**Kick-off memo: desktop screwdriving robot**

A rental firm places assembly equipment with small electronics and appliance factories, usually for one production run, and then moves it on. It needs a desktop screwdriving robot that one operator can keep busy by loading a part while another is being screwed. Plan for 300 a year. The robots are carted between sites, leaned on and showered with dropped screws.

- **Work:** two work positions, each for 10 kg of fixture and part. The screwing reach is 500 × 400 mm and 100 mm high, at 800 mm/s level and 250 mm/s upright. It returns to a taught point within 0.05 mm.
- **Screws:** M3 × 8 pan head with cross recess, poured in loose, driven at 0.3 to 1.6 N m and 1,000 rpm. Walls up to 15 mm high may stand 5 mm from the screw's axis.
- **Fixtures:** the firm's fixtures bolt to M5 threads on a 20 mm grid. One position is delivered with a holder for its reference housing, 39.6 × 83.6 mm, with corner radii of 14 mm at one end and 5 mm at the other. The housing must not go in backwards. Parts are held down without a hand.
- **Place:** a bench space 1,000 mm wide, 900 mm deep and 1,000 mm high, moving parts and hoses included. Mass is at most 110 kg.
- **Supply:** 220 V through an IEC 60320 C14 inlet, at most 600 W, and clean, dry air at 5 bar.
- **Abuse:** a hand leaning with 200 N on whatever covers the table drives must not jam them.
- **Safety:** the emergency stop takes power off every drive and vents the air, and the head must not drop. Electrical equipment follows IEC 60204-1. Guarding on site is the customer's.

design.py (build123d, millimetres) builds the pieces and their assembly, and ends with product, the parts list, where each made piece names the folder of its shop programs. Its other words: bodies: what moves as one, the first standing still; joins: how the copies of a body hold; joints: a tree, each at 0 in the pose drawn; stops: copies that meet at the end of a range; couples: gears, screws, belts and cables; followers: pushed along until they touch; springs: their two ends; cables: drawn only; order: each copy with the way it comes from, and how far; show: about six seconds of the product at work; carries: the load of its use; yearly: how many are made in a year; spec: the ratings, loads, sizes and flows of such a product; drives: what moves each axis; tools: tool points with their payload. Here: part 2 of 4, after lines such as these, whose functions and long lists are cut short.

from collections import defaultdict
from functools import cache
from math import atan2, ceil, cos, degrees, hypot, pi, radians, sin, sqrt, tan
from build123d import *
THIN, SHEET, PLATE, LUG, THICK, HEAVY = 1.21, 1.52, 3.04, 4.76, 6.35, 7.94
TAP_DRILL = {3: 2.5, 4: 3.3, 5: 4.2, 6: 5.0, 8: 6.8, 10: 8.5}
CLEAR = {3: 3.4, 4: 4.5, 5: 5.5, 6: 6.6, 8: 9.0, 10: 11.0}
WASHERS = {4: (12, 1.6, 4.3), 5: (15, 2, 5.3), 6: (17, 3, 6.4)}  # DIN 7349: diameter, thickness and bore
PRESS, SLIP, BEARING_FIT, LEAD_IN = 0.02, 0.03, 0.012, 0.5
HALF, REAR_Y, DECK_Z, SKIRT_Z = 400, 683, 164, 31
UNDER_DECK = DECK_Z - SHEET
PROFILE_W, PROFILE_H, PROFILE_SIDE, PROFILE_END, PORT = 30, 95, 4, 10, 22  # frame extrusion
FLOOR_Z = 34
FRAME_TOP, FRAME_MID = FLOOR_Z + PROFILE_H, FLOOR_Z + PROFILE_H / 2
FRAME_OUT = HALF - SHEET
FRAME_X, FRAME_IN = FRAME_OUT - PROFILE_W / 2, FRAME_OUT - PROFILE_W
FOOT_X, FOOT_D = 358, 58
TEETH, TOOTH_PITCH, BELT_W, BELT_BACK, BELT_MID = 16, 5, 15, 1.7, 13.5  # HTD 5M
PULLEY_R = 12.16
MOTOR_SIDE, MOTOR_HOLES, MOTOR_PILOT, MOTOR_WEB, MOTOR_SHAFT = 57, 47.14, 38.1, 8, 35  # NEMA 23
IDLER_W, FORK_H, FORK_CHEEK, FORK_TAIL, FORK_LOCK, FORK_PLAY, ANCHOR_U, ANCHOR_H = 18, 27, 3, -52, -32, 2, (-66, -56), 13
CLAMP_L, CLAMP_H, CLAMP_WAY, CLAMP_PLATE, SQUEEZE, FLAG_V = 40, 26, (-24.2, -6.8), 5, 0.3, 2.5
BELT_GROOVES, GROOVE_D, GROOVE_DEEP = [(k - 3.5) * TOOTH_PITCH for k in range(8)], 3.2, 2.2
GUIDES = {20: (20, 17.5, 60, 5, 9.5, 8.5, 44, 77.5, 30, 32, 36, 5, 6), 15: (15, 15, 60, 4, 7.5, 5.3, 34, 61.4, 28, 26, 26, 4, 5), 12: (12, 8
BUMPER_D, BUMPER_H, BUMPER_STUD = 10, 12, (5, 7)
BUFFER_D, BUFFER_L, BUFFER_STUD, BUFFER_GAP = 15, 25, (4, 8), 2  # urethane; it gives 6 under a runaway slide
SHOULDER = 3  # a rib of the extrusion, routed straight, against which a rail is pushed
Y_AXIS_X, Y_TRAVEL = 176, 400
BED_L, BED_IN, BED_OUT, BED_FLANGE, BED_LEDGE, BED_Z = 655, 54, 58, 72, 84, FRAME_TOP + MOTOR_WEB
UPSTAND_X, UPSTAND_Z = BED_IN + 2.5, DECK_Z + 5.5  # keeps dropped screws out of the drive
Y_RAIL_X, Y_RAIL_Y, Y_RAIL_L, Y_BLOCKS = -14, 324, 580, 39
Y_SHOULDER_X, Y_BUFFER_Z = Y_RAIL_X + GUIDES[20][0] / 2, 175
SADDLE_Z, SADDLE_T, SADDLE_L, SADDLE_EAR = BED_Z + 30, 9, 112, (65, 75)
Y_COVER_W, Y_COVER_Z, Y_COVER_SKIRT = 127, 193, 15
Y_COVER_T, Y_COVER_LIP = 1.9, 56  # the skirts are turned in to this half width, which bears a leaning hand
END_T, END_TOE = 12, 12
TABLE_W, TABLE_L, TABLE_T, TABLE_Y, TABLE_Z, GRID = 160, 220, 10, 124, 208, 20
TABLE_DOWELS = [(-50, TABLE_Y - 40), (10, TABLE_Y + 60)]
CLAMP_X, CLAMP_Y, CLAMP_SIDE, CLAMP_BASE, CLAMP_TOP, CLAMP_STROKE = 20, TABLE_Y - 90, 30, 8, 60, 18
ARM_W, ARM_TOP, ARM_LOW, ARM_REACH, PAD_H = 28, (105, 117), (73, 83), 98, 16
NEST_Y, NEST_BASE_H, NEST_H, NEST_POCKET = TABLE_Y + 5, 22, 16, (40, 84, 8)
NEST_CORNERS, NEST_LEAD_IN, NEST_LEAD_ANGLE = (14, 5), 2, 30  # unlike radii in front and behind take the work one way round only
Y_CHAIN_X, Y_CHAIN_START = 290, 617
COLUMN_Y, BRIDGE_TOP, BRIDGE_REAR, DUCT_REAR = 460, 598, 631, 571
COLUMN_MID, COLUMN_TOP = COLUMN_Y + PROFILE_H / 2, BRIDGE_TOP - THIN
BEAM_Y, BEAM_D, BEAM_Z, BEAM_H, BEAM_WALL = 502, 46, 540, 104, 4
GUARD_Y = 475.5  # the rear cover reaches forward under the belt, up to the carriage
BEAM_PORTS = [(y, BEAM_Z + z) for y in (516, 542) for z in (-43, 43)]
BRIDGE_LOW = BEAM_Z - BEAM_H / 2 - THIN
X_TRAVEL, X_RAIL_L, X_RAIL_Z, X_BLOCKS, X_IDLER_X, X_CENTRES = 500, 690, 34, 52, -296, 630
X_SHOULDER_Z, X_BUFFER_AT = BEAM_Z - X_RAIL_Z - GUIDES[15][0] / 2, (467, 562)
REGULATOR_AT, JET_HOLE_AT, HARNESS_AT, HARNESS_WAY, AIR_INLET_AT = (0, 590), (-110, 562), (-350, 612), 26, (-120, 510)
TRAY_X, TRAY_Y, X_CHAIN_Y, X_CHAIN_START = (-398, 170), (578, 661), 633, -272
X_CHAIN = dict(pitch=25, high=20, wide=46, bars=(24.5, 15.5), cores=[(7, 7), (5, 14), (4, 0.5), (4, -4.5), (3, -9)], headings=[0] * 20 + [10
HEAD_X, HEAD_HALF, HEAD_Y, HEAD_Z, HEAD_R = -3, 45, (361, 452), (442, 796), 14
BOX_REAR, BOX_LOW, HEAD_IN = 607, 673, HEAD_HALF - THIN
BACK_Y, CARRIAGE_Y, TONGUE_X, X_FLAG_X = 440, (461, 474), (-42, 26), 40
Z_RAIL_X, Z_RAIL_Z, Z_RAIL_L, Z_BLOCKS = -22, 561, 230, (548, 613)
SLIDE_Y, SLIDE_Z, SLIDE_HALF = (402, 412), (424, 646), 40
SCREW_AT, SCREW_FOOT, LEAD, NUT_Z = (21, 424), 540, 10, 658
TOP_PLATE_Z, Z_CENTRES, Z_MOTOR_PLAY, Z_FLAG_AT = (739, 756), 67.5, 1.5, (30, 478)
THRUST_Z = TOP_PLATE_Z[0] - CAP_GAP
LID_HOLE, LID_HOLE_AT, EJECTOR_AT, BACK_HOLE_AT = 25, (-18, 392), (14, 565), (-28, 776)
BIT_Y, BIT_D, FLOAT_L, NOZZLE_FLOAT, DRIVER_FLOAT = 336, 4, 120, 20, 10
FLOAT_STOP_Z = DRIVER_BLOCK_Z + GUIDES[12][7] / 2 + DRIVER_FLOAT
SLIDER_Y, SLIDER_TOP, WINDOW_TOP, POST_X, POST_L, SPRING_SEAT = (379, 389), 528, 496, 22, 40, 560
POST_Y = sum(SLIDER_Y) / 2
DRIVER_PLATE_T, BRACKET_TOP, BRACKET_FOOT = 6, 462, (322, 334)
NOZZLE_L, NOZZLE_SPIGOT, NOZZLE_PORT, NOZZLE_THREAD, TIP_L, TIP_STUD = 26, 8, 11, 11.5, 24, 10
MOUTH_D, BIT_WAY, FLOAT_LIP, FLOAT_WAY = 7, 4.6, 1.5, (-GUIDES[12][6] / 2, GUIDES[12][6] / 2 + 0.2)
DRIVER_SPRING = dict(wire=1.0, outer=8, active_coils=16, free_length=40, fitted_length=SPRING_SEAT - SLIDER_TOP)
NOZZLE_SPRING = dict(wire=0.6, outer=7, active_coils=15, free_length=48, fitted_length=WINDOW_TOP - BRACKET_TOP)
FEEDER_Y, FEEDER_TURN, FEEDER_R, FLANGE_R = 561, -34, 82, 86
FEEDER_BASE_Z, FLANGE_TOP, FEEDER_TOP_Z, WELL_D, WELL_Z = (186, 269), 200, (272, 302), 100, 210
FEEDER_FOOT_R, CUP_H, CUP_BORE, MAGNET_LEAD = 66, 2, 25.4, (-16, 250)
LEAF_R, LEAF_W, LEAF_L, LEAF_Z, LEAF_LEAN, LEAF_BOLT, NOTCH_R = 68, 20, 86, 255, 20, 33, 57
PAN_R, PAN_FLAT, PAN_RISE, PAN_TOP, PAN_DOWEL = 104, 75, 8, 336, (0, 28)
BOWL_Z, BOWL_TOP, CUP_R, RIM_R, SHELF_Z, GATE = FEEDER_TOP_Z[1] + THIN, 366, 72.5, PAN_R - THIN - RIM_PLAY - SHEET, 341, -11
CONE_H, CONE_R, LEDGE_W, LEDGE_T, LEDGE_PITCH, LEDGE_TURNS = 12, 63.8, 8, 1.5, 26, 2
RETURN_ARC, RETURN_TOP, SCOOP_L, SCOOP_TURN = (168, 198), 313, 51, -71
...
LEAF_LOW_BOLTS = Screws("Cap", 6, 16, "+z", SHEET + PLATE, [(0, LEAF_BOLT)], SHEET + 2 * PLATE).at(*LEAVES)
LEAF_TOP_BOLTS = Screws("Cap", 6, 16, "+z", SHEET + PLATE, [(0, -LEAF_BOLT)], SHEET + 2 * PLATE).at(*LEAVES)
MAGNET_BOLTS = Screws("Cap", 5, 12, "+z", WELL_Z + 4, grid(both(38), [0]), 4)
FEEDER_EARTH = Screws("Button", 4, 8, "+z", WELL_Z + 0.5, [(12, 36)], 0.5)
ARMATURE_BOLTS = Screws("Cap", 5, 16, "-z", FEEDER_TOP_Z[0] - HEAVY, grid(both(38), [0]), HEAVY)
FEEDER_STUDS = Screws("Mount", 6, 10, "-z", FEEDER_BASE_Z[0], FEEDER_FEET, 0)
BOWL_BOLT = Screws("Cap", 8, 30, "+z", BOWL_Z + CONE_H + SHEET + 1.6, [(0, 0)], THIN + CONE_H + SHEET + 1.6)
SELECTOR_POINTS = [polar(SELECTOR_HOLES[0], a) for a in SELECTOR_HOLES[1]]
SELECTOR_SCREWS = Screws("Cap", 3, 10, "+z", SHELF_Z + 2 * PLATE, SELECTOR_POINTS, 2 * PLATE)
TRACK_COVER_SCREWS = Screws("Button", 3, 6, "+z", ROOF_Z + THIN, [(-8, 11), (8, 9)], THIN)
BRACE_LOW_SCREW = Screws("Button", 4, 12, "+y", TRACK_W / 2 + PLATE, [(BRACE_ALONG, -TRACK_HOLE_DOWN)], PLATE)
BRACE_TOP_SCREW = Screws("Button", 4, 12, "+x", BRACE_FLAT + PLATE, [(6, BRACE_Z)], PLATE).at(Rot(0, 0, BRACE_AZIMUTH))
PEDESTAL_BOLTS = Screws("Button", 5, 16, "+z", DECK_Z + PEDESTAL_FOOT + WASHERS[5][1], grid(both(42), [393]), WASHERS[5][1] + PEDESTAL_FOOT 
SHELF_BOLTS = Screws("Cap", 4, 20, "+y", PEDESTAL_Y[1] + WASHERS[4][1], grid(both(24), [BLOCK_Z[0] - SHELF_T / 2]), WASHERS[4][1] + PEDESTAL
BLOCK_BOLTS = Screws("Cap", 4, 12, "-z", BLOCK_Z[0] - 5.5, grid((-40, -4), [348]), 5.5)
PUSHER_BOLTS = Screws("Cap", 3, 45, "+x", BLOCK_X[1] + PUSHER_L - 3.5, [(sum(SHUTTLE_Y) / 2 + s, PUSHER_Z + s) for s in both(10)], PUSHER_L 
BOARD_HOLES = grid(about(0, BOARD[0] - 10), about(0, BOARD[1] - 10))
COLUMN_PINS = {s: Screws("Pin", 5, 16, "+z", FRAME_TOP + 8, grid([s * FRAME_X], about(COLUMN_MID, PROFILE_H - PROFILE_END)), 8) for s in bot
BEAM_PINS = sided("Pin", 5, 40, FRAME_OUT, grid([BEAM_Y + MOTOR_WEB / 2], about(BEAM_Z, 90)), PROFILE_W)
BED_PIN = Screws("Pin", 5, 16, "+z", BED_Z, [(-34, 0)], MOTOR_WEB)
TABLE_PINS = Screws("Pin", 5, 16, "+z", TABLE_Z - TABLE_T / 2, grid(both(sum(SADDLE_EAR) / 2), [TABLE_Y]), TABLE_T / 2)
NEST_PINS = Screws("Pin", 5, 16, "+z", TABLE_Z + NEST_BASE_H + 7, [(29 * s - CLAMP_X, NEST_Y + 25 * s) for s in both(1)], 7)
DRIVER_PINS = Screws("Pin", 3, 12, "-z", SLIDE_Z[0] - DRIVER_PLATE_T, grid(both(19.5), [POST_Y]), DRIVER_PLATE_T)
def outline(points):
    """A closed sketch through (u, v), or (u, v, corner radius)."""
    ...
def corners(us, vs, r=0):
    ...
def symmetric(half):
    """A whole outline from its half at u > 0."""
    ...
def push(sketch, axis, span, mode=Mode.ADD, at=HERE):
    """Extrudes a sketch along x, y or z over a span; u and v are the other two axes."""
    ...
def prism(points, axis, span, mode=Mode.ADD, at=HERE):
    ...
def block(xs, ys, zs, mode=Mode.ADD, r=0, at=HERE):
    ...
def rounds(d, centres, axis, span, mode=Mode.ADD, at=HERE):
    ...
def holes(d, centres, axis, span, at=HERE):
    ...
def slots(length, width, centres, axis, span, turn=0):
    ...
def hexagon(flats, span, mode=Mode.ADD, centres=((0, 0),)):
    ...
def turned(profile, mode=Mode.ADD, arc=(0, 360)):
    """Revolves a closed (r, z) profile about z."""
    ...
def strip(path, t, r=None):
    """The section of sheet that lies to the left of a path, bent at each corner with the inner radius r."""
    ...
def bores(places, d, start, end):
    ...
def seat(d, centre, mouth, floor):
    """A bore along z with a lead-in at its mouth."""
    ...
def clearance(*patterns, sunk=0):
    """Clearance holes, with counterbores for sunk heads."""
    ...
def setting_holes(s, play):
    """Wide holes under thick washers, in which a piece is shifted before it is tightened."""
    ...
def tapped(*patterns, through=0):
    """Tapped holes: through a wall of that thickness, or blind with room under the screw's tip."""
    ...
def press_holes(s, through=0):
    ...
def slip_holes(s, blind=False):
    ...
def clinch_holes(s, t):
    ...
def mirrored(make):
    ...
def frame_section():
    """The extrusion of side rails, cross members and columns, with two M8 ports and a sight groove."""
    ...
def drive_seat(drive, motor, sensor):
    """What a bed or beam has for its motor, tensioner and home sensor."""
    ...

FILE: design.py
def make_belt_plate():
    """Its eight grooves take the teeth of an HTD 5M belt, and its screws squeeze the belt into the clamp."""
    with BuildPart() as plate:
        block(about(0, CLAMP_L), (-PULLEY_R, CLAMP_PLATE - PULLEY_R), (-CLAMP_H, -0.3))
        slots(2 * GROOVE_DEEP, GROOVE_D, grid(BELT_GROOVES, [-PULLEY_R]), "z", (-CLAMP_H, 0), turn=90)
        clearance(BELT_SCREWS)
    return plate.part


def make_home_flag():
    with BuildPart() as flag:
        prism(strip([(FLAG_V + 13, 0), (FLAG_V - THIN / 2, 0), (FLAG_V - THIN / 2, -20)], THIN), "x", both(10))
        clearance(FLAG_SCREWS)
    return flag.part


# ================================================================ Y axes
@cache
def bed_section(stock=0):
    ledge, rib = UNDER_DECK - THICK, (Y_SHOULDER_X - stock, Y_SHOULDER_X + SHOULDER)
    half = [(BED_IN, BED_Z, 0.4), (BED_IN, UPSTAND_Z, 0.8), (UPSTAND_X, UPSTAND_Z, 0.8), (UPSTAND_X, UNDER_DECK, 0.4), (BED_FLANGE, UNDER_DECK, 0.5), (BED_FLANGE, ledge, 0.4),
            (BED_LEDGE, ledge, 0.5), (BED_LEDGE, ledge - 4, 1), (BED_OUT, ledge - 4, 2), (BED_OUT, FRAME_TOP, 1)]
    return outline(symmetric(half) + [(rib[0], BED_Z), (rib[0], BED_Z + SHOULDER), (rib[1], BED_Z + SHOULDER, 0.5), (rib[1], BED_Z, 0.4)])


def make_y_bed():
    with BuildPart() as bed:
        push(bed_section(), "y", (0, BED_L))
        drive_seat(Y_DRIVE, Y_MOTOR, Y_SENSOR)
        tapped(rail_screws(20, Y_RAIL_L).at(Y_RAIL), through=MOTOR_WEB)
        slip_holes(BED_PIN.at(*CROSSES))
        tapped(DECK_SCREWS, through=THICK + 4)
        clearance(BED_BOLTS.at(*CROSSES), END_BOLTS.at(*BED_ENDS), *LEDGE_SCREWS.values())
    return bed.part


def make_end_block():
    with BuildPart() as end:
        top = Y_COVER_Z - 2 * Y_COVER_T - 0.5
        prism([(-END_TOE, BED_Z), (END_T, BED_Z), (END_T, top), (0, top), (0, UNDER_DECK), (-END_TOE, UNDER_DECK)], "x", both(BED_IN - 0.5))
        block(both(5), (-END_TOE, END_T), (BED_Z, BED_Z + SHOULDER + 0.5), CUT)  # bridges the rail's shoulder
        tapped(END_BOLTS, TOE_SCREWS)
        tapped(Y_COVER_SCREWS, Y_BUFFER, through=END_T)
    return end.part


def make_y_cover():
    with BuildPart() as cover:
        t, half, low = Y_COVER_T, Y_COVER_W / 2, Y_COVER_Z - Y_COVER_SKIRT
        prism(strip(symmetric([(Y_COVER_LIP, low), (half, low), (half, Y_COVER_Z)]), t), "y", (t, BED_L - t))
        prism(strip([(BED_L + t, DECK_Z + 0.5), (BED_L + t, Y_COVER_Z), (-t, Y_COVER_Z), (-t, DECK_Z + 0.5)], t), "x", both(Y_COVER_LIP - 0.5))
        clearance(Y_COVER_SCREWS.at(*BED_ENDS))
    return cover.part


def make_saddle():
    with BuildPart() as saddle:
        ys, long, top, web = about(TABLE_Y, SADDLE_L), about(TABLE_Y, TABLE_L), TABLE_Z - TABLE_T, SADDLE_Z + SADDLE_T
        half = [(40, ys[0] - 8, 3), (48, ys[0], 8), (SADDLE_EAR[1], ys[0]), (SADDLE_EAR[1], ys[1]), (48, ys[1], 8), (40, ys[1] + 8, 3)]
        nose, reach = 10, END_T + BUFFER_L + BUFFER_GAP
        ends = (reach, BED_L - reach - Y_TRAVEL)
        prism(symmetric([(nose, ends[0]), (nose, ys[0] - 8, 7), *half, (nose, ys[1] + 8, 7), (nose, ends[1])]), "z", (SADDLE_Z, top))
        block(both(SADDLE_EAR[0]), long, (web, top), CUT)
        for side, end in zip(both(1), ends):
            block(both(nose), (end, end - 12 * side), (web, Y_BUFFER_Z + 8))  # meets the buffer
            block((side * (Y_COVER_LIP - 2), side * SADDLE_EAR[0]), long, (web - 1.5, web), CUT)  # room for the cover to sag
            block((side * (BED_IN - 1.5), side * (UPSTAND_X + 1.5)), long, (SADDLE_Z, UPSTAND_Z + 1), CUT)
        clearance(SADDLE_BOLTS, Y_GRIP_BOLTS.at(Y_GRIP))
        tapped(FLAG_SCREWS.at(Y_FLAG), through=SADDLE_T)
        tapped(TABLE_BOLTS)
        press_holes(TABLE_PINS)
    return saddle.part


def make_table():
    with BuildPart() as table:
        zs = (TABLE_Z - TABLE_T, TABLE_Z)
        block(about(0, TABLE_W), about(TABLE_Y, TABLE_L), zs, r=3)
        with Locations((0, TABLE_Y, TABLE_Z)), GridLocations(GRID, GRID, 7, 10):
            Hole(5 / 2)  # M5
        holes(6 - PRESS, TABLE_DOWELS, "z", zs)
        clearance(TABLE_BOLTS, sunk=6)
        slip_holes(TABLE_PINS, blind=True)
        tapped(HANGER_SCREWS.at(*HANGERS.values()))
    return table.part


def make_chain_hanger():
    with BuildPart() as hanger:
        reach = Y_CHAIN_X - Y_AXIS_X - TABLE_W / 2
        prism(strip([(SHEET, TABLE_Z - TABLE_T), (SHEET, Y_HANGER_Z), (reach + 16, Y_HANGER_Z)], SHEET), "y", both(12))
        fillet(hanger.edges().filter_by(Axis.Z).group_by(Axis.X)[-1], 4)
        clearance(HANGER_SCREWS, Y_CHAIN_HEAD.at((Y_UNITS[1] * HANGERS[1]).inverse() * Y_CHAINS[1]))
    return hanger.part


def make_clamp_base():
    with BuildPart() as base:
        block(both(27), both(17), (0, CLAMP_BASE), r=2)
        clearance(CLAMP_BASE_BOLTS)
        tapped(CLAMP_BOLTS, through=CLAMP_BASE)
    return base.part


def make_clamp_arm():
    with BuildPart() as arm:
        prism([(-14, ARM_TOP[0]), (28, ARM_TOP[0], 5), (28, ARM_LOW[0], 1), (ARM_REACH, ARM_LOW[0]), (ARM_REACH, ARM_LOW[1], 1), (40, ARM_LOW[1], 5),
               (40, ARM_TOP[1] - 8), (32, ARM_TOP[1]), (-14, ARM_TOP[1], 1)], "y", about(0, ARM_W))
        block(both(4.025), about(0, ARM_W), (ARM_TOP[0], ARM_TOP[0] + 3), CUT)  # takes the flats of the rod
        clearance(ARM_BOLT, sunk=6)
    return arm.part


def make_clamp_pad():
    with BuildPart() as pad:
        block((38, ARM_REACH), about(0, ARM_W), (ARM_LOW[0] - PAD_H, ARM_LOW[0]), r=2)
    return pad.part


def make_nest_base():
    with BuildPart() as base:
        block(about(-CLAMP_X, 82), about(NEST_Y, 134), (TABLE_Z, TABLE_Z + NEST_BASE_H), r=2)
        holes(6.1, TABLE_DOWELS, "z", (TABLE_Z, TABLE_Z + 12))
        clearance(NEST_BASE_BOLTS, sunk=6)
        tapped(NEST_BOLTS)
        press_holes(NEST_PINS)
    return base.part


def work_outline(play=0):
    half, ys = NEST_POCKET[0] / 2 - play, about(NEST_Y, NEST_POCKET[1] - 2 * play)
    return [(x - CLAMP_X, y, r) for x, y, r in symmetric([(half, y, r) for y, r in zip(ys, NEST_CORNERS)])]


def make_nest():
    with BuildPart() as nest:
        top = TABLE_Z + NEST_BASE_H + NEST_H
        block(about(-CLAMP_X, 72), about(NEST_Y, 104), (top - NEST_H, top), r=3)
        prism(work_outline(), "z", (top - NEST_POCKET[2], top), CUT)
        rim = nest.faces().sort_by(Axis.Z)[-1]
        chamfer(rim.inner_wires()[0].edges(), NEST_LEAD_IN, NEST_LEAD_IN / tan(radians(NEST_LEAD_ANGLE)), reference=rim)
        clearance(NEST_BOLTS, sunk=5)
        slip_holes(NEST_PINS, blind=True)
    return nest.part


# ================================================================ bridge
@cache
def make_right_column():
    with BuildPart() as column:
        push(frame_section(), "z", (FRAME_TOP, COLUMN_TOP), at=Pos(FRAME_X, COLUMN_MID, 0))
        tapped(COLUMN_BOLTS[1], through=18)
        clearance(BEAM_BOLTS[1], sunk=PROFILE_W)
        tapped(COLUMN_FRONT_SCREWS[1], BEAM_FRONT_SCREWS[1], through=PROFILE_END)
        tapped(BEAM_TOP_SCREWS[1], X_BUFFERS[-1])
        slip_holes(BEAM_PINS[1])
        slip_holes(COLUMN_PINS[1], blind=True)
    return column.part


def make_left_column():
    return mirrored(make_right_column)


@cache
def beam_section(stock=0):
    with BuildSketch() as void:
        add(outline(corners((BEAM_Y + MOTOR_WEB, BEAM_Y + BEAM_D - BEAM_WALL), about(BEAM_Z, BEAM_H - 2 * BEAM_WALL))))
        with Locations(*BEAM_PORTS):
            Rectangle(12, 12, mode=CUT)
        fillet(void.vertices(), 1.5)
    with BuildSketch() as section:
        (low, high), web, rear, rib = about(BEAM_Z, BEAM_H), BEAM_Y + MOTOR_WEB, BEAM_Y + BEAM_D, (X_SHOULDER_Z - SHOULDER, X_SHOULDER_Z + stock)
        add(outline([(BEAM_Y, low, 1.5), (rear, low, 1.5), (rear, high, 1.5), (web, high, 1), (web, COLUMN_TOP, 1), (BEAM_Y, COLUMN_TOP, 1),
                     (BEAM_Y, rib[1]), (BEAM_Y - SHOULDER, rib[1]), (BEAM_Y - SHOULDER, rib[0], 0.5), (BEAM_Y, rib[0], 0.4)]))
        add(void.sketch, mode=CUT)
        with Locations(*BEAM_PORTS):
            Circle(TAP_DRILL[6] / 2, mode=CUT)
    return section.sketch


def make_beam():
    with BuildPart() as beam:
        push(beam_section(), "x", both(FRAME_IN))
        prism(corners((X_MOTOR.position.X - 62, FRAME_IN + 20), about(BEAM_Z, MOTOR_SIDE + 7), 7), "y", (BEAM_Y + BEAM_D - BEAM_WALL - 1, BEAM_Y + BEAM_D), CUT)  # window for the motor
        drive_seat(X_DRIVE, X_MOTOR, X_SENSOR)
        tapped(rail_screws(15, X_RAIL_L).at(*X_RAILS), through=MOTOR_WEB)
        tapped(*BEAM_BOLTS.values(), through=18)
        tapped(REAR_COVER_SCREWS, BEAM_RIB_SCREWS)
        for pins in BEAM_PINS.values():
            press_holes(pins)
    return beam.part


@cache
def make_right_column_cover():
    with BuildPart() as cover:
        out, inner, front, foot = FRAME_OUT + THIN, FRAME_IN - 1.5, COLUMN_Y - THIN, DECK_Z + 0.5
        bent, shoulder = 2 * THIN, BRIDGE_LOW - 2
        web = [(front, SKIRT_Z, 1), (DUCT_REAR, SKIRT_Z, 1), (DUCT_REAR, foot - 2), (DUCT_REAR - bent - 1, foot - 2), (DUCT_REAR - bent - 1, BRIDGE_LOW),
               (BRIDGE_REAR, BRIDGE_LOW, 2), (BRIDGE_REAR, COLUMN_TOP), (front + bent + 1, COLUMN_TOP), (front + bent + 1, foot - 2), (front, foot - 2)]
        prism(web, "x", (FRAME_OUT, out))
        prism(strip([(inner, front), (out, front), (out, front + 10)], THIN), "z", (foot, COLUMN_TOP - 1.5))
        prism(strip([(out, DUCT_REAR - 10), (out, DUCT_REAR), (inner, DUCT_REAR), (inner, COLUMN_Y + PROFILE_H + 2)], THIN), "z", (foot, shoulder))  # cable duct
        clearance(COLUMN_SIDE_SCREWS[1], COLUMN_FRONT_SCREWS[1], BEAM_FRONT_SCREWS[1])
    return cover.part


def make_left_column_cover():
    return mirrored(make_right_column_cover)


def make_beam_cover():
    with BuildPart() as cover:
        front = COLUMN_Y - 2 * THIN
        prism(strip([(BRIDGE_REAR, BRIDGE_TOP), (front, BRIDGE_TOP), (front, BRIDGE_LOW - 0.5)], THIN), "x", both(FRAME_OUT + THIN))
        clearance(*BEAM_FRONT_SCREWS.values(), *BEAM_TOP_SCREWS.values(), BEAM_RIB_SCREWS, TRAY_SCREWS)
        block((-HALF - 20, HARNESS_AT[0] + HARNESS_WAY / 2), (HARNESS_AT[1] - HARNESS_WAY / 2, BRIDGE_REAR + 20), (COLUMN_TOP, BRIDGE_TOP), CUT, r=8)  # slides off past the harness
    return cover.part

def make_beam_rear_cover():
    with BuildPart() as cover:
        zs = (BRIDGE_LOW, BRIDGE_LOW + THIN)
        prism(strip([(GUARD_Y, BRIDGE_LOW), (BRIDGE_REAR, BRIDGE_LOW), (BRIDGE_REAR, COLUMN_TOP), (583, COLUMN_TOP)], THIN), "x", both(FRAME_OUT - 0.5))
        for side in both(1):
            block((side * (FRAME_IN - 2), side * HALF), (COLUMN_Y, DUCT_REAR + 0.5), zs, CUT)
        clearance(REAR_COVER_SCREWS)
        clinch_holes(TRAY_SCREWS, THIN)
        holes(30.3, [REGULATOR_AT], "z", zs)
        holes(20, [JET_HOLE_AT], "z", zs)
        block(about(HARNESS_AT[0], HARNESS_WAY), (DUCT_REAR, HARNESS_AT[1] + HARNESS_WAY / 2), (COLUMN_TOP - THIN, COLUMN_TOP), CUT, r=8)  # comes off past the harness
        holes(16.2, [AIR_INLET_AT], "y", (BRIDGE_REAR - THIN, BRIDGE_REAR))
    return cover.part


def make_chain_tray():
    with BuildPart() as tray:
        lip = BRIDGE_TOP + 9
        prism(strip([(TRAY_Y[0], lip), (TRAY_Y[0], BRIDGE_TOP), (TRAY_Y[1], BRIDGE_TOP), (TRAY_Y[1], lip)], THIN), "x", TRAY_X)
        clearance(TRAY_SCREWS)
        clinch_holes(X_CHAIN_FOOT.at(X_CHAIN_AT), THIN)
        holes(20, [HARNESS_AT], "z", (BRIDGE_TOP, BRIDGE_TOP + THIN))
    return tray.part


# ================================================================ head
def make_x_carriage():  # reaches out under the beam cover
    with BuildPart() as carriage:
        tail, low, top = HEAD_Z[0] + 4, BEAM_Z - 59, BEAM_Z + 54
        (left, right), horn, zs = TONGUE_X, FRAME_IN - BUFFER_L - BUFFER_GAP - X_TRAVEL / 2, about(X_BUFFER_AT[1], 20)  # the horns meet the buffers
        plate = symmetric([(72, low, 3), (72, zs[0], 7), (horn, zs[0], 1), (horn, zs[1], 1), (72, zs[1], 7), (72, top, 3)])
        prism([(left, low, 7), (left, tail, 2), (right, tail, 2), (right, low, 7), *plate], "y", CARRIAGE_Y)
        prism([(left, low), (left, tail, 2), (right, tail, 2), (right, low)], "y", (HEAD_Y[1], CARRIAGE_Y[0]))
        clearance(CARRIAGE_BOLTS, X_GRIP_BOLTS.at(X_GRIP), sunk=5.5)
        clearance(HEAD_BOLTS, sunk=8)
        holes(5 - PRESS, HEAD_DOWELS, "y", (HEAD_Y[1], CARRIAGE_Y[1]))
        tapped(FLAG_SCREWS.at(X_FLAG))
    return carriage.part


def make_back_plate():
    with BuildPart() as plate:
        ys = (BACK_Y, HEAD_Y[1])
        block(both(HEAD_IN), ys, (HEAD_Z[0], TOP_PLATE_Z[0]))
        tapped(rail_screws(15, Z_RAIL_L).at(Z_RAIL), HEAD_BOLTS, Z_BUMPERS, through=ys[1] - ys[0])
        tapped(SENSOR_SCREWS.at(Z_SENSOR), TOP_PLATE_BOLTS, *HEAD_SCREWS.values())
        clearance(FOOT_BLOCK_BOLTS, sunk=5)
        holes(5 + SLIP, HEAD_DOWELS, "y", ys)
        slots(210, 5, [(Z_SENSOR.position.X, 617)], "y", (BACK_Y, BACK_Y + 4), turn=90)  # way for the sensor's lead
        slots(30, 5, [(Z_SENSOR.position.X, 707)], "y", ys, turn=90)
    return plate.part


def make_top_plate():
    with BuildPart() as plate:
        low, top = TOP_PLATE_Z
        block(both(HEAD_IN - 1), (405, BOX_REAR - THIN), TOP_PLATE_Z, r=2)
        block(both(HEAD_HALF), (HEAD_Y[1] + 2, BOX_REAR), (low, top - MOTOR_WEB), CUT)
        seat(22 - BEARING_FIT, SCREW_AT, low, THRUST_Z + 14)  # N7, for two 708 bearings
        holes(19, [SCREW_AT], "z", TOP_PLATE_Z)
        for wide, *centre in Z_MOTOR_SLOTS:  # the motor slides back to tension the belt
            slots(wide + 2 * Z_MOTOR_PLAY, wide, [tuple(centre)], "z", TOP_PLATE_Z, turn=90)
        slots(54, 10, [(-31, 565.5)], "z", TOP_PLATE_Z)  # the leads of motor and home sensor are laid in from the side; too narrow for a finger
        clearance(TOP_PLATE_BOLTS, sunk=7)
        tapped(EJECTOR_SCREWS, through=MOTOR_WEB)
        tapped(CAP_BOLTS, HEAD_BACK_SCREWS)
    return plate.part


def make_nut_strip():
    with BuildPart() as nuts:
        block(both(4.5), about(0, MOTOR_SIDE), (0, LUG), r=2)
        holes(4, grid([0], about(0, MOTOR_HOLES)), "z", (0, LUG))  # M4
    return nuts.part


def make_bearing_cap():
    with BuildPart() as cap:
        zs = (THRUST_Z - PLATE, THRUST_Z)
        block(about(SCREW_AT[0], 38), about(SCREW_AT[1], 29), zs, r=3)
        holes(18.5, [SCREW_AT], "z", zs)
        clearance(CAP_BOLTS)
    return cap.part


def make_foot_bearing_block():
    with BuildPart() as support:
        block(about(SCREW_AT[0], 34), (SLIDE_Y[1] + 1, BACK_Y), (SCREW_FOOT - 12, SCREW_FOOT), r=1)
        seat(16 - BEARING_FIT, SCREW_AT, SCREW_FOOT, SCREW_FOOT - 5)  # N7, for a 688 bearing
        holes(14, [SCREW_AT], "z", (SCREW_FOOT - 12, SCREW_FOOT))
        tapped(FOOT_BLOCK_BOLTS)
    return support.part


def make_z_slide():
    with BuildPart() as slide:
        block(both(SLIDE_HALF), SLIDE_Y, SLIDE_Z)
        clearance(SLIDE_BOLTS, sunk=5)
        tapped(rail_screws(12, FLOAT_L).at(FLOAT_RAIL), SPRING_BLOCK_BOLTS, FLAG_SCREWS.at(Z_FLAG), through=SLIDE_Y[1] - SLIDE_Y[0])
        tapped(NUT_BRACKET_BOLTS, STOP_PLATE_BOLTS)
    return slide.part


def make_nut_bracket():
    with BuildPart() as bracket:
        block((-12, SCREW_AT[0] + 21.5), (SLIDE_Y[0] - 3, BACK_Y - 1), (SLIDE_Z[1], NUT_Z), r=2)  # it meets a bumper at each end of the stroke
        seat(22.05, SCREW_AT, NUT_Z, SLIDE_Z[1])
        clearance(NUT_BRACKET_BOLTS, sunk=5)
        tapped(NUT_BOLTS, through=NUT_Z - SLIDE_Z[1])
    return bracket.part


def make_stop_plate():
    with BuildPart() as plate:
        block(both(33), (SLIDER_Y[1] + 1, SLIDE_Y[1]), (SLIDE_Z[0] - DRIVER_PLATE_T, SLIDE_Z[0]), r=1)
        clearance(STOP_PLATE_BOLTS)
    return plate.part


def make_spring_block():
    with BuildPart() as abutment:
        top, face = SLIDER_TOP + POST_L, SLIDER_Y[1] + 1
        prism([(SLIDE_Y[0], FLOAT_STOP_Z), (SLIDE_Y[0], top), (POST_Y - 8, top), (POST_Y - 8, SPRING_SEAT), (face, SPRING_SEAT), (face, FLOAT_STOP_Z)], "x", both(30))
        holes(5.3, grid(both(POST_X), [POST_Y]), "z", (SPRING_SEAT, top))
        clearance(SPRING_BLOCK_BOLTS, sunk=4.5)
    return abutment.part


def float_channel():
    """Driver and nozzle each sit astride their guide block, with the left lip pushed against its ground side, which puts the bit in line with the nozzle."""
    block(FLOAT_WAY, (SLIDER_Y[1], SLIDER_Y[1] + FLOAT_LIP), (SLIDE_Z[0], SLIDER_TOP), CUT)


def make_driver_slider():
    with BuildPart() as slider:
        prism(symmetric([(16, WINDOW_TOP, 5), (16, SLIDE_Z[0]), (33, SLIDE_Z[0]), (33, SLIDER_TOP, 1)]), "y", SLIDER_Y)
        prism(symmetric([(33, WINDOW_TOP + 2), (33, SLIDER_TOP, 1)]), "y", (SLIDER_Y[1], SLIDER_Y[1] + FLOAT_LIP))
        float_channel()
        clearance(SLIDER_BOLTS, sunk=4)
        holes(5.5, [(0, POST_Y)], "z", (WINDOW_TOP, SLIDER_TOP))
        tapped(POSTS, DRIVER_PLATE_BOLTS)
        press_holes(DRIVER_PINS)
    return slider.part


def make_driver_plate():
    with BuildPart() as plate:
        zs = (SLIDE_Z[0] - DRIVER_PLATE_T, SLIDE_Z[0])
        prism(symmetric([(33, BIT_Y - 23, 4), (33, SLIDER_Y[1], 1), (16, SLIDER_Y[1], 1), (16, BIT_Y + 27, 3.5)]), "z", zs)
        seat(27.1, (0, BIT_Y), zs[1], zs[0])
        slip_holes(DRIVER_PINS)
        clearance(DRIVER_PLATE_BOLTS, DRIVER_BOLTS.at(DRIVER_AT))
    return plate.part


def make_nozzle_bracket():
    with BuildPart() as bracket:
        (low, high), toe, leg = BRACKET_FOOT, BIT_Y - 11, (BIT_Y + 30, BIT_Y + 38)
        pad, back = SLIDE_Z[0] + 6, SLIDER_Y[1] + FLOAT_LIP
        prism([(toe, low), (leg[1], low, 3), (leg[1], pad, 5), (back, pad), (back, BRACKET_TOP), (leg[0], BRACKET_TOP), (leg[0], high, 5), (toe, high)], "x", both(15))
        float_channel()
        for side in both(1):
            block((side * 9, side * 15), (toe, SLIDER_Y[1]), (low, pad - 8), CUT)
        clearance(BRACKET_BOLTS, sunk=20)
        seat(10, (0, BIT_Y), low, low + NOZZLE_SPIGOT)
        holes(BIT_WAY, [(0, BIT_Y)], "z", BRACKET_FOOT)
        holes(4, [(0, low + NOZZLE_SPIGOT / 2)], "y", (toe, BIT_Y))  # M4
        holes(5 - PRESS, [(0, POST_Y)], "z", (pad, BRACKET_TOP))
    return bracket.part


def make_nozzle_body():
    with BuildPart() as body:
        top, low = NOZZLE_SPIGOT, -NOZZLE_L
        turned([(4, low), (7.5, low), (8, low + 0.5), (8, -0.5), (7.5, 0), (4.98, 0), (4.98, top - 0.4), (4.58, top), (3.3, top), (3.3, top - 1.8),
                (BIT_WAY / 2, top - 1.8), (BIT_WAY / 2, -4), (3.5, -4), (3.5, low + NOZZLE_THREAD), (4, low + NOZZLE_THREAD)])  # M8 x 1 below, the O-ring's seat above
        block((7, 9), both(8), (low, 0), CUT)
        holes(5, [(0, -NOZZLE_PORT)], "x", (0, 8))  # M5 vacuum port
    return body.part


def make_nozzle_tip():
    with BuildPart() as tip:
        turned([(MOUTH_D / 2, -TIP_L), (3.85, -TIP_L), (4, 0.15 - TIP_L), (4, -3), (5.5, -3), (5.5, 0), (3.3, 0), (3.3, 2), (4, 2), (4, TIP_STUD - 0.7), (3.3, TIP_STUD),
                (2.5, TIP_STUD), (2.5, 2.5 - TIP_L), (2.9, 2.5 - TIP_L), (2.9, 1 - TIP_L)])  # the coned mouth centres an M3 pan head, ISO 7045
        for side in both(1):
            block((4.5 * side, 6 * side), both(6), (-3, 0), CUT)  # for a 9 mm spanner
    return tip.part


def make_head_cover():
    with BuildPart() as cover:
        front, top = HEAD_Y[0], HEAD_Z[1] - THIN
        prism(strip([(-HEAD_HALF, BOX_REAR), (-HEAD_HALF, front), (HEAD_HALF, front), (HEAD_HALF, BOX_REAR)], THIN, HEAD_R - THIN), "z", (HEAD_Z[0], top))
        prism([(HEAD_Y[1], HEAD_Z[0]), (BOX_REAR, HEAD_Z[0]), (BOX_REAR, BOX_LOW), (HEAD_Y[1], BOX_LOW, 2)], "x", both(HEAD_HALF), CUT)
        block(both(HEAD_HALF), (front, SLIDE_Y[0] - 2), (HEAD_Z[0], HEAD_Z[0] + 15), CUT)
        slots(114, 2.5, [(530, 696 + 9 * k) for k in range(8)], "x", both(HEAD_HALF))
        clearance(*HEAD_SCREWS.values())
    return cover.part


def make_head_lid():
    with BuildPart() as lid:
        zs = (HEAD_Z[1] - THIN, HEAD_Z[1])
        prism(symmetric([(HEAD_HALF, HEAD_Y[0], HEAD_R), (HEAD_HALF, BOX_REAR, 1)]), "z", zs)
        holes(LID_HOLE, [LID_HOLE_AT], "z", zs)  # the cord's coupling passes
    return lid.part


def make_head_back():
    with BuildPart() as back:
        prism(strip([(BOX_REAR, BOX_LOW), (BOX_REAR, X_HANGER_Z), (X_CHAIN_Y + X_CHAIN["wide"] / 2, X_HANGER_Z)], THIN), "x", both(HEAD_IN - 0.5))
        clearance(HEAD_BACK_SCREWS, X_CHAIN_HEAD.at(HEAD.inverse() * X_CHAIN_AT))
        holes(20, [BACK_HOLE_AT], "y", (BOX_REAR - THIN, BOX_REAR))
    return back.part


# ================================================================ feeder
def leaf_notches(low, r=0):
    """Four leaning seats for the leaves, each with a flat that runs out of the round."""
    def lean(z):
        return -PLATE / cos(radians(LEAF_LEAN)) - (z - LEAF_Z) * tan(radians(LEAF_LEAN))
    top = FEEDER_TOP_Z[1] + 1
    for angle in range(0, 360, 90):
        prism([(lean(low), low, r), (FLANGE_R, low), (FLANGE_R, top), (lean(top), top)], "x", (NOTCH_R, FLANGE_R), CUT, Rot(0, 0, angle))


def make_feeder_base():
    with BuildPart() as base:
        low, top = FEEDER_BASE_Z
        turned([(0, low), (FLANGE_R - 1, low), (FLANGE_R, low + 1), (FLANGE_R, FLANGE_TOP - 2), (FEEDER_R, FLANGE_TOP), (FEEDER_R, top), (WELL_D / 2, top), (WELL_D / 2, WELL_Z), (0, WELL_Z)])
        leaf_notches(FLANGE_TOP + 2, 7)
        tapped(LEAF_LOW_BOLTS, MAGNET_BOLTS, FEEDER_EARTH, FEEDER_STUDS)
        holes(10, [MAGNET_LEAD], "y", (0, FLANGE_R))  # M10, for the gland
    return base.part


def make_feeder_top():
    with BuildPart() as top:
        rounds(2 * FEEDER_R, [(0, 0)], "z", FEEDER_TOP_Z)
        block((BRACE_FLAT, FLANGE_R), both(25), FEEDER_TOP_Z, CUT, at=Rot(0, 0, BRACE_AZIMUTH - FEEDER_TURN))
        leaf_notches(FEEDER_TOP_Z[0] - 1)
        holes(6 - PRESS, [polar(PAN_DOWEL[1], 90 - FEEDER_TURN)], "z", FEEDER_TOP_Z)
        tapped(LEAF_TOP_BOLTS, ARMATURE_BOLTS, BOWL_BOLT, BRACE_TOP_SCREW.at(Rot(0, 0, -FEEDER_TURN)))
    return top.part


def make_armature():
    with BuildPart() as armature:
        block(both(45), both(16), (FEEDER_TOP_Z[0] - HEAVY, FEEDER_TOP_Z[0]), r=6)
        clearance(ARMATURE_BOLTS)
    return armature.part


def make_leaf_spring():
    with BuildPart() as leaf:
        block(about(0, LEAF_W), about(0, LEAF_L), (0, SHEET), r=2)
        holes(CLEAR[6], grid([0], both(LEAF_BOLT)), "z", (0, SHEET))
    return leaf.part


def make_leaf_pad():
    with BuildPart() as pad:
        block(about(0, LEAF_W), both(9), (0, PLATE), r=2)
        holes(CLEAR[6], [(0, 0)], "z", (0, PLATE))
    return pad.part


def make_foot_cup():
    with BuildPart() as cup:
        turned([(3.3, 0), (17, 0), (17, CUP_H + 1), (16, CUP_H + 2), (CUP_BORE / 2, CUP_H + 2), (CUP_BORE / 2, CUP_H), (3.3, CUP_H)])
    return cup.part


PAN_PATH = [(CLEAR[8] / 2, FEEDER_TOP_Z[1]), (PAN_FLAT, FEEDER_TOP_Z[1]), (PAN_R, FEEDER_TOP_Z[1] + PAN_RISE), (PAN_R, PAN_TOP)]
PAN_BEND, PAN_NOTCH = 3, TRACK_W + 0.1
PAN_NOTCH_END = [(27.5, PAN_NOTCH / 2, 3.3), (19.2, -PAN_NOTCH / 2, 3.3)]  # follows the track's underside, so that no screw drops through
CONE_PATH = [(CLEAR[8] / 2, BOWL_Z + CONE_H), (12, BOWL_Z + CONE_H), (CONE_R, BOWL_Z)]
# rolled bands: inner radius, heights, the seam's azimuth, and notches by azimuths and heights
BOWL_WALL = dict(r=CUP_R, zs=(BOWL_Z, BOWL_TOP), seam=90, notches=[((GATE - 22, GATE), (GATE_SILL, BOWL_TOP)), (RETURN_ARC, (BOWL_Z, RETURN_TOP))])
BOWL_RIM = dict(r=RIM_R, zs=(330, BOWL_TOP), seam=130, notches=[((150, 338), (JET_Z, BOWL_TOP)), ((SELECTOR_ARC[0] - 1, SELECTOR_ARC[1] + 1), (SHELF_Z - 0.2, SHELF_Z + 2 * PLATE + 0.2))])


def make_pan():
    with BuildPart() as pan:
        turned(strip(PAN_PATH, THIN, PAN_BEND))
        holes(6.1, [PAN_DOWEL], "z", (FEEDER_TOP_Z[1], BOWL_Z))
        prism(PAN_NOTCH_END + grid([90], about(0, PAN_NOTCH)), "z", (-50, 1), CUT, TRACK_PLAN)  # the track leaves here
    return pan.part


def make_bowl_floor():  # a cone that sheds the screws on to the pan, which runs level under the wall
    with BuildPart() as floor:
        turned(strip(CONE_PATH, SHEET, PAN_BEND))
    return floor.part


def band(r, zs, notches, **_):
    with BuildPart() as part:
        turned(corners((r, r + SHEET), zs))
        for arc, heights in notches:
            turned(corners((r - 1, r + 3), heights), CUT, arc)
    return part.part


def make_bowl_wall():
    """With the gate to the outer shelf above, and the way back for rejects below."""
    return band(**BOWL_WALL)


def make_bowl_rim():
    return band(**BOWL_RIM)


def make_bowl_ledge():  # the screws climb on it; its foot is feathered to lie flush on the pan
    with BuildPart() as ledge:
        with BuildLine():
            path = Helix(LEDGE_PITCH, LEDGE_TURNS * LEDGE_PITCH, LEDGE_R, (0, 0, -LEDGE_SUNK))
        with BuildSketch(Plane(path @ 0, X, path % 0)):
            Rectangle(LEDGE_W, LEDGE_T, rotation=LEDGE_BANK)
        sweep(path=path, is_frenet=True)
        split(bisect_by=Plane.XY)
    return ledge.part


def make_shelf_slope():
    with BuildPart() as slope:
        with BuildSketch(Plane.XZ), Locations((BANK_R, BANK_Z)):
            Rectangle(BANK_W, LEDGE_T, rotation=-BANK_LEAN)
        revolve(axis=Axis.Z, revolution_arc=BANK_ARC[1] - BANK_ARC[0])
    return slope.part


def make_bowl_wiper():
    """It stands aslant across the ledge and steers the screws out through the gate."""
    along, aside = polar(CUP_R + SHEET, WIPER_TURN)
    with BuildPart() as wiper:
        prism(corners((-25, sqrt((RIM_R - 0.02) ** 2 - (aside + SHEET) ** 2) - along), (WIPER_Z, BOWL_TOP), 1), "y", (-SHEET, 0))
    return wiper.part


def make_return_scoop():  # bars the whole gutter of the pan and turns the rejects back into the bowl
    with BuildPart() as scoop:
        prism([(0, 0.2), (20, 2.4), (SCOOP_L, PAN_RISE, 3), (SCOOP_L, 18.5, 1), (0, RETURN_TOP - BOWL_Z - 1.5)], "y", (-SHEET, 0))
    return scoop.part


def make_bowl_shelf():
    with BuildPart() as shelf:
        zs, slot = (SHELF_Z - SHEET, SHELF_Z), about(TRACK_R, SLOT_W)
        turned(corners((CUP_R + SHEET, RIM_R), zs), arc=(BANK_ARC[0] - 10, TRACK_AZIMUTH))
        turned(corners(slot, zs), CUT, (BANK_ARC[0], TRACK_AZIMUTH + 1))
        turned(corners((79, TRACK_R), zs), CUT, BANK_ARC)  # here the slope is the slot's inner rail
        turned(corners((CUP_R, slot[0] - 2), zs), CUT, REJECT_ARC)  # what the selector sweeps off falls here
    return shelf.part


def make_selector_ledge():
    with BuildPart() as ledge:
        turned(corners((RIM_R + SHEET, SELECTOR_R - 3), (SHELF_Z - LUG, SHELF_Z)), arc=(SELECTOR_ARC[0] + 5, SELECTOR_ARC[1] - 5))
        tapped(SELECTOR_SCREWS, through=LUG)
    return ledge.part


def make_jet_bridge():
    with BuildPart() as bridge:
        zs = (JET_Z - LUG, JET_Z)
        turned(corners((CUP_R + SHEET, RIM_R), zs), arc=about(JET_AZIMUTH, 10))
        holes(5, [polar(TRACK_R, JET_AZIMUTH)], "z", zs)  # M5
    return bridge.part


def selector_plate(low, tip):
    """Its inner edge runs in from the rim to beside the hanging heads, and from there to the radius of its tip."""
    def spiral(start, end):
        return ThreePointArc(polar(*start), polar((start[0] + end[0]) / 2, (start[1] + end[1]) / 2), polar(*end))
    edge = [*SELECTOR_EDGE, (tip, SELECTOR_ARC[1])]
    with BuildPart() as plate:
        with BuildSketch(Plane.XY.offset(low)):
            with BuildLine():
                outer, inner = spiral(*grid([SELECTOR_R], SELECTOR_ARC)), [spiral(*ends) for ends in zip(edge, edge[1:])]
                Line(outer @ 0, inner[0] @ 0)
                Line(outer @ 1, inner[-1] @ 1)
            make_face()
        extrude(amount=PLATE)
        slots(CLEAR[3] + 2, CLEAR[3], SELECTOR_POINTS, "z", (low, low + PLATE), turn=SELECTOR_EDGE[-1][1])
    return plate.part


def make_selector_shoe():  # lies on the shelf, so that nothing wedges under it, and pushes lying screws over the slot
    return selector_plate(SHELF_Z, SELECTOR_EDGE[-1][0])


def make_selector():
    """It reaches over the hanging heads and sweeps off what stands higher."""
    return selector_plate(SHELF_Z + PLATE, SELECTOR_TIP)


def make_track():
    with BuildPart() as track:
        half = TRACK_W / 2
        mitre = half * tan(radians(TRACK_MITRE))
        prism([(TRACK_GAP, -half), (TRACK_L - mitre, -half), (TRACK_L + mitre, half), (TRACK_GAP, half)], "z", (-TRACK_H, 0))
        block((0, TRACK_L + 5), about(0, SLOT_W), (-SLOT_DEEP, 0), CUT)
        tapped(BRACE_LOW_SCREW, through=TRACK_W)
    return track.part


def make_track_cover():
    """One roof over the foot of the track, the kink and the inlet. It stands on the escapement, clear of the trembling track."""
    with BuildPart() as cover:
        wing, high = -26, ROOF_Z + (ROOF_END - ROOF_KINK) * tan(radians(TRACK_SLOPE))
        prism(strip([(-3, ROOF_Z), (ROOF_KINK, ROOF_Z), (ROOF_END, high)], THIN), "x", (wing, 12.5))
        block((wing - 3, -12.5), (-6, 12.5), (ROOF_Z, ROOF_Z + THIN), CUT, r=2)  # the nozzle picks here
        clearance(TRACK_COVER_SCREWS)
    return cover.part


def make_track_brace():
    low, top = BRACE_LOW_SCREW.at(TRACK).places[0], BRACE_TOP_SCREW.places[0]
    run = (TRACK_PLAN.inverse() * low).position.X
    path = [(Rot(0, 0, BRACE_AZIMUTH) * Pos(BRACE_FLAT, v, 0)).position for v in (15, -12)] + [(TRACK_PLAN * Pos(run + u, TRACK_W / 2, -SHELF_Z)).position for u in (-17, 8)]
    reach = (path[2] - path[1]).length
    with BuildPart() as brace:
        prism(strip([(p.X, p.Y) for p in path], PLATE), "z", (low.position.Z - BRACE_W, BRACE_Z + BRACE_W))
        steps = [(-40, top.position.Z), (8, top.position.Z), (reach - 8, low.position.Z), (reach + 40, low.position.Z)]
        band = [(u, z - BRACE_W / 2) for u, z in steps] + [(u, z + BRACE_W / 2) for u, z in reversed(steps)]
        prism(band, "y", both(40), Mode.INTERSECT, frame(path[1], path[2] - path[1], Z))
        clearance(BRACE_LOW_SCREW.at(TRACK), BRACE_TOP_SCREW)
    return brace.part


def make_pedestal():
    with BuildPart() as pedestal:
        (front, back, heel), top, foot = PEDESTAL_Y, BLOCK_Z[0] + 3, DECK_Z + PEDESTAL_FOOT
        prism([(front, DECK_Z), (heel, DECK_Z), (heel, foot), (back, foot), (back, top), (front, top)], "x", both(PEDESTAL_HALF))
        for bolts in (PEDESTAL_BOLTS, SHELF_BOLTS):
            setting_holes(bolts, SETTING)
    return pedestal.part


def make_shelf():
    with BuildPart() as shelf:
        block(both(PEDESTAL_HALF), (BLOCK_Y[0], PEDESTAL_Y[0]), (BLOCK_Z[0] - SHELF_T, BLOCK_Z[0]), r=1)
        clearance(BLOCK_BOLTS, sunk=5)
        tapped(SHELF_BOLTS)
    return shelf.part


def make_escapement_block():
    with BuildPart() as body:
        top, behind = BLOCK_Z[1], (SHUTTLE_Y[1], BLOCK_Y[1])
        block(BLOCK_X, BLOCK_Y, (BLOCK_Z[0], ROOF_Z), r=1)
        block(BLOCK_X, (BLOCK_Y[0], behind[0]), (top, ROOF_Z), CUT)
        block(BLOCK_X, SHUTTLE_Y, (SHUTTLE_LOW, top), CUT)
        block((BLOCK_X[0], PICK_X + 5.2), behind, (top + FENCE_H, ROOF_Z), CUT)  # under the nozzle a low fence keeps the head in the notch
        prism(symmetric([(HEAD_WAY / 2, 0), (HEAD_WAY / 2, 14), (HEAD_WAY / 2 + 2, 24)]), "z", (top, ROOF_Z), CUT, INLET)
        prism(symmetric([(SLOT_W / 2, 0), (SLOT_W / 2, 17), (SLOT_W / 2 + 1.3, 23)]), "z", (top - SLOT_DEEP, top), CUT, INLET)  # flared toward the track
        holes(4, [(PICK_X, EYE_Z)], "y", behind)  # M4, for the sensor
        holes(EYE_D, [(PICK_X, EYE_Z)], "y", (BLOCK_Y[0], SHUTTLE_Y[0]))  # with no screw in the notch its light leaves here
        tapped(BLOCK_BOLTS, PUSHER_BOLTS, TRACK_COVER_SCREWS.at(INLET))
    return body.part

def make_shuttle(stock=0, root=NOTCH_ROOT):
    """Its notch lies in line with the track. The sides are milled with stock for grinding."""
    with BuildPart() as shuttle:
        top, end = BLOCK_Z[1] - 0.1, BLOCK_X[1] - 0.5
        block((NOTCH_X - 12, end), (SHUTTLE_Y[0] + SHUTTLE_PLAY - stock, SHUTTLE_Y[1] - SHUTTLE_PLAY + stock), (SHUTTLE_LOW + 0.1, top))
        slots(10 + SLOT_W, SLOT_W, [polar(5, TRACK_AZIMUTH - 90, (NOTCH_X, BIT_Y))], "z", (top - SLOT_DEEP + 1, top), turn=TRACK_AZIMUTH - 90)
        if root:
            floor = shuttle.faces().filter_by(Axis.Z).sort_by(Axis.Z)[1]
            fillet([e for e in floor.edges() if SHUTTLE_Y[0] + 0.5 < (e @ 0.5).Y < SHUTTLE_Y[1] - 0.5], root)
        holes(EYE_D, [(NOTCH_X, EYE_Z)], "y", (SHUTTLE_Y[0] - 1, SHUTTLE_Y[1] + 1))  # the sensor looks through an empty notch
        tapped(Screws("Rod", 4, 7, "+x", end, [(sum(SHUTTLE_Y) / 2, PUSHER_Z)], 0))
    return shuttle.part


def make_motion_board():
    with BuildPart() as board:
        block(about(0, BOARD[0]), about(0, BOARD[1]), (0, BOARD[2]))
        holes(3.2, BOARD_HOLES, "z", (0, BOARD[2]))
    return board.part


def coil(wire, outer, fitted_length, **_):
    with BuildPart() as spring:
        turned(corners((outer / 2 - wire, outer / 2), (0, fitted_length)))
    return spring.part


def make_driver_spring():
    return coil(**DRIVER_SPRING)


def make_nozzle_spring():
    return coil(**NOZZLE_SPRING)


# ================================================================ bought pieces
@cache
def make_screw(kind, d, length):
    """Cap: ISO 4762. Button: ISO 7380. Hex: ISO 4017. Set: ISO 4026."""
    shank = [(0, -length), (0.38 * d, -length), (d / 2, 0.12 * d - length), (d / 2, 0)]
    with BuildPart() as screw:
        if kind == "Cap":
            r, high, key = {3: 2.75, 4: 3.5, 5: 4.25, 6: 5, 8: 6.5}[d], d, {3: 2.5, 4: 3, 5: 4, 6: 5, 8: 6}[d]
            turned(shank + [(r, 0), (r, 0.9 * d), (0.9 * r, d), (0, d)])
        elif kind == "Button":
            r, high, key = 0.95 * d, 0.55 * d, {3: 2, 4: 2.5, 5: 3}[d]
            turned(shank + [(r, 0), (r, 0.08 * d), (0.72 * d, 0.4 * d, 0.8 * d), (0.39 * d, high), (0, high)])
        else:
            high, key = 0, d / 2
            turned(shank + [(0, 0)])
        if kind == "Hex":
            flats, high = {4: (7, 2.8), 6: (10, 4)}[d]
            hexagon(flats, (0, high))
        else:
            hexagon(key, (high - 0.33 * d, high), CUT)
    return screw.part


def ring(bore, outside, zs):
    with BuildPart() as part:
        turned(corners((bore / 2, outside / 2), zs))
    return part.part


def make_thick_washer(d):
    return ring(WASHERS[d][2], WASHERS[d][0], (0, WASHERS[d][1]))


def make_bit_seal():
    with BuildPart() as seal:
        Torus(2.75, 0.75)
    return seal.part


def make_dowel(d, length):
    with BuildPart() as pin:
        rounds(d, [(0, 0)], "z", (0, length))
        chamfer(pin.edges().filter_by(GeomType.CIRCLE), 0.5)
    return pin.part


def make_nut(d, flats, high):
    with BuildPart() as nut:
        hexagon(flats, (0, high))
        holes(d, [(0, 0)], "z", (0, high))
    return nut.part


def make_locknut():
    with BuildPart() as nut:
        turned([(4, 0), (6, 0), (6, 0.5), (9, 0.5), (9, 6.5), (4, 6.5)])
        block(both(7), both(7), (0, 6.5), Mode.INTERSECT)
        holes(1.5, [(0, 4.5)], "x", (5.5, 7))  # socket of its locking screw
    return nut.part


def make_clinch_nut(d):
    shank, body, high = {3: (2.1, 3.15, 1.5), 4: (2.7, 3.95, 2)}[d]
    with BuildPart() as nut:
        turned([(d / 2, -0.9), (shank, -0.9), (shank, 0), (body, 0), (body, high), (d / 2, high)])
    return nut.part


def make_grommet(bore=16, hole=20, wall=SHEET):
    with BuildPart() as grommet:
        r = hole / 2
        turned([(bore / 2, 1.2), (1.25 * r + 0.3, 1.2, 0.8), (1.25 * r + 0.3, 0), (r, 0), (r, -wall), (1.2 * r, -wall), (r, -wall - 2.5), (bore / 2, -wall - 2.5)])
    return grommet.part


def make_cable_gland():
    with BuildPart() as gland:
        turned([(0, -7), (5, -7), (5, 0), (6, 0), (6, 17, 3), (0, 17)])
        for zs in ((0, 3), (7, 13)):
            hexagon(13, zs)
        holes(5, [(0, 0)], "z", (-7, 17))
    return gland.part


def make_foot():
    with BuildPart() as foot:
        high, r = FLOOR_Z, FOOT_D / 2
        turned([(0, -FOOT_STUDS.length), (5, -FOOT_STUDS.length), (5, 0), (r - 5, 0, 3), (r, 14, 8), (r, high, 3), (0, high)])
    return foot.part


def rail_outline(size, play=0):
    half, high = GUIDES[size][0] / 2 + play, GUIDES[size][1]
    return symmetric([(half, 0), (half, 0.3 * high), (0.78 * half, 0.45 * high), (0.78 * half, 0.62 * high), (half, 0.77 * high), (half, 0.92 * high), (0.9 * half, high + play)])


def make_rail(size, length):
    with BuildPart() as rail:
        screws = rail_screws(size, length)
        prism(rail_outline(size), "x", about(0, length))
        clearance(screws)
        bores(screws.places, GUIDES[size][4], -GUIDES[size][5], 0)
    return rail.part


def make_guide_block(size):
    wide, length, high, across, along, d, deep = GUIDES[size][6:]
    with BuildPart() as runner:
        low = 0.15 * high + 0.5
        prism(corners(about(0, wide), (low, high), 0.8), "x", about(0, 0.68 * length))
        prism(corners(about(0, wide - 1), (low, high - 0.6), 1.5), "x", about(0, length))  # return caps and wipers
        prism(rail_outline(size, 0.03), "x", about(0, length), CUT)
        holes(d, grid(about(0, along), about(0, across)), "z", (high - deep, high))
    return runner.part


def make_motor(stack, tail):
    """NEMA 23 under its web, with the encoder (and brake) in the tail."""
    with BuildPart() as motor:
        face, corner = -MOTOR_WEB, grid(both(MOTOR_HOLES / 2), both(MOTOR_HOLES / 2))
        block(about(0, MOTOR_SIDE), about(0, MOTOR_SIDE), (face - stack, face), r=4)
        block(about(0, MOTOR_SIDE - 2), about(0, MOTOR_SIDE - 2), (face - stack - tail, face - stack), r=14)
        for u, v in grid(both(28.5), both(28.5)):
            block(about(u, 20), about(v, 20), (face - stack - tail, face - 5), CUT, r=5)
        rounds(MOTOR_PILOT, [(0, 0)], "z", (face, face + 1.6))
        holes(5, corner, "z", (face - 5, face))
        holes(8.06, [(0, 0)], "z", (face - stack + 6, face + 2))
        holes(30.4, [(0, 0)], "z", (face - stack + 15.9, face - 11.9))
    return motor.part


def make_rotor(stack):
    with BuildPart() as rotor:
        face = -MOTOR_WEB
        rounds(8, [(0, 0)], "z", (face - stack + 7, face + MOTOR_SHAFT))
        rounds(30, [(0, 0)], "z", (face - stack + 16, face - 12))
        block((3.5, 5), both(4), (face + 4, face + 16), CUT)  # flat for the set screw
    return rotor.part


def pulley_teeth(zs):
    holes(GROOVE_D, [polar(PULLEY_R - 0.55, 360 * k / TEETH) for k in range(TEETH)], "z", zs)


def make_pulley(bore, flanged=True):
    with BuildPart() as pulley:
        low, high = about(BELT_MID, BELT_W + 1)
        turned([(bore / 2, -3), (9, -3), (9, low - 1), (PULLEY_R, low - 1), (PULLEY_R, high + 1), (bore / 2, high + 1)])
        pulley_teeth((low - 1, high + 1))
        for z in (low - 1, high) if flanged else ():
            turned(corners((9, 15), (z, z + 1)))
        holes(4, [(0, 0.5)], "x", (0, 10))
    return pulley.part


def make_idler():
    with BuildPart() as idler:
        end, r = IDLER_W / 2, (16 - BEARING_FIT) / 2  # N7, for two F625 bearings
        turned([(r, -end), (15, -end), (15, 1 - end), (PULLEY_R, 1 - end), (PULLEY_R, end - 1), (15, end - 1), (15, end), (r + 0.3, end), (r, end - 0.3)])
        pulley_teeth(both(end - 1))
    return idler.part


def make_belt(centres):  # teeth left off
    with BuildPart() as belt:
        with BuildSketch(Plane.XY.offset(BELT_MID)), Locations((centres / 2, 0)):
            SlotCenterToCenter(centres, 2 * (PULLEY_R + BELT_BACK - 0.05))
            SlotCenterToCenter(centres, 2 * PULLEY_R + 0.06, mode=CUT)
        extrude(amount=BELT_W / 2, both=True)
    return belt.part


def make_flanged_ring():
    with BuildPart() as outer:
        turned([(4.3, 0), (9, 0), (9, 1), (8, 1), (8, 5), (4.3, 5)])
    return outer.part


def make_bumper():
    with BuildPart() as bumper:
        d, length = BUMPER_STUD
        turned([(0, -length), (d / 2, -length), (d / 2, 0), (BUMPER_D / 2, 0), (BUMPER_D / 2, BUMPER_H, 1), (0, BUMPER_H)])
    return bumper.part


def make_buffer():
    with BuildPart() as buffer:
        (d, length), r = BUFFER_STUD, BUFFER_D / 2
        turned([(0, -length), (d / 2, -length), (d / 2, 0), (r - 1, 0), (r - 1, 2), (r, 3), (r, BUFFER_L, 2), (0, BUFFER_L)])
    return buffer.part


def make_home_sensor():
    with BuildPart() as sensor:
        block(both(3), both(6.7), (0, 16))
        block((-19, 0), both(4), (0, 3))
        block(both(3), both(3), (5, 16), CUT)
        clearance(SENSOR_SCREWS)
    return sensor.part


def make_ball_screw():  # ball track left off
    with BuildPart() as screw:
        low, high, top = SCREW_FOOT, THRUST_Z, TOP_PLATE_Z[1] + 2 * BELT_MID + 3
        turned([(0, low - 7), (4, low - 7), (4, low + 0.5), (5.2, low + 0.5), (6, low + 1.5), (6, high), (4, high), (4, high + 21), (3, high + 21), (3, top), (0, top)])
        block((2.5, 4), both(3), (top - 8, top), CUT)
    return screw.part


def make_ball_nut():
    with BuildPart() as nut:
        rounds(40, [SCREW_AT], "z", (NUT_Z, NUT_Z + 10))
        block(about(SCREW_AT[0], 42), about(SCREW_AT[1], 30), (NUT_Z, NUT_Z + 10), Mode.INTERSECT)
        rounds(22, [SCREW_AT], "z", (NUT_Z - 30, NUT_Z))
        holes(12.06, [SCREW_AT], "z", (NUT_Z - 30, NUT_Z + 10))
        clearance(NUT_BOLTS)
    return nut.part
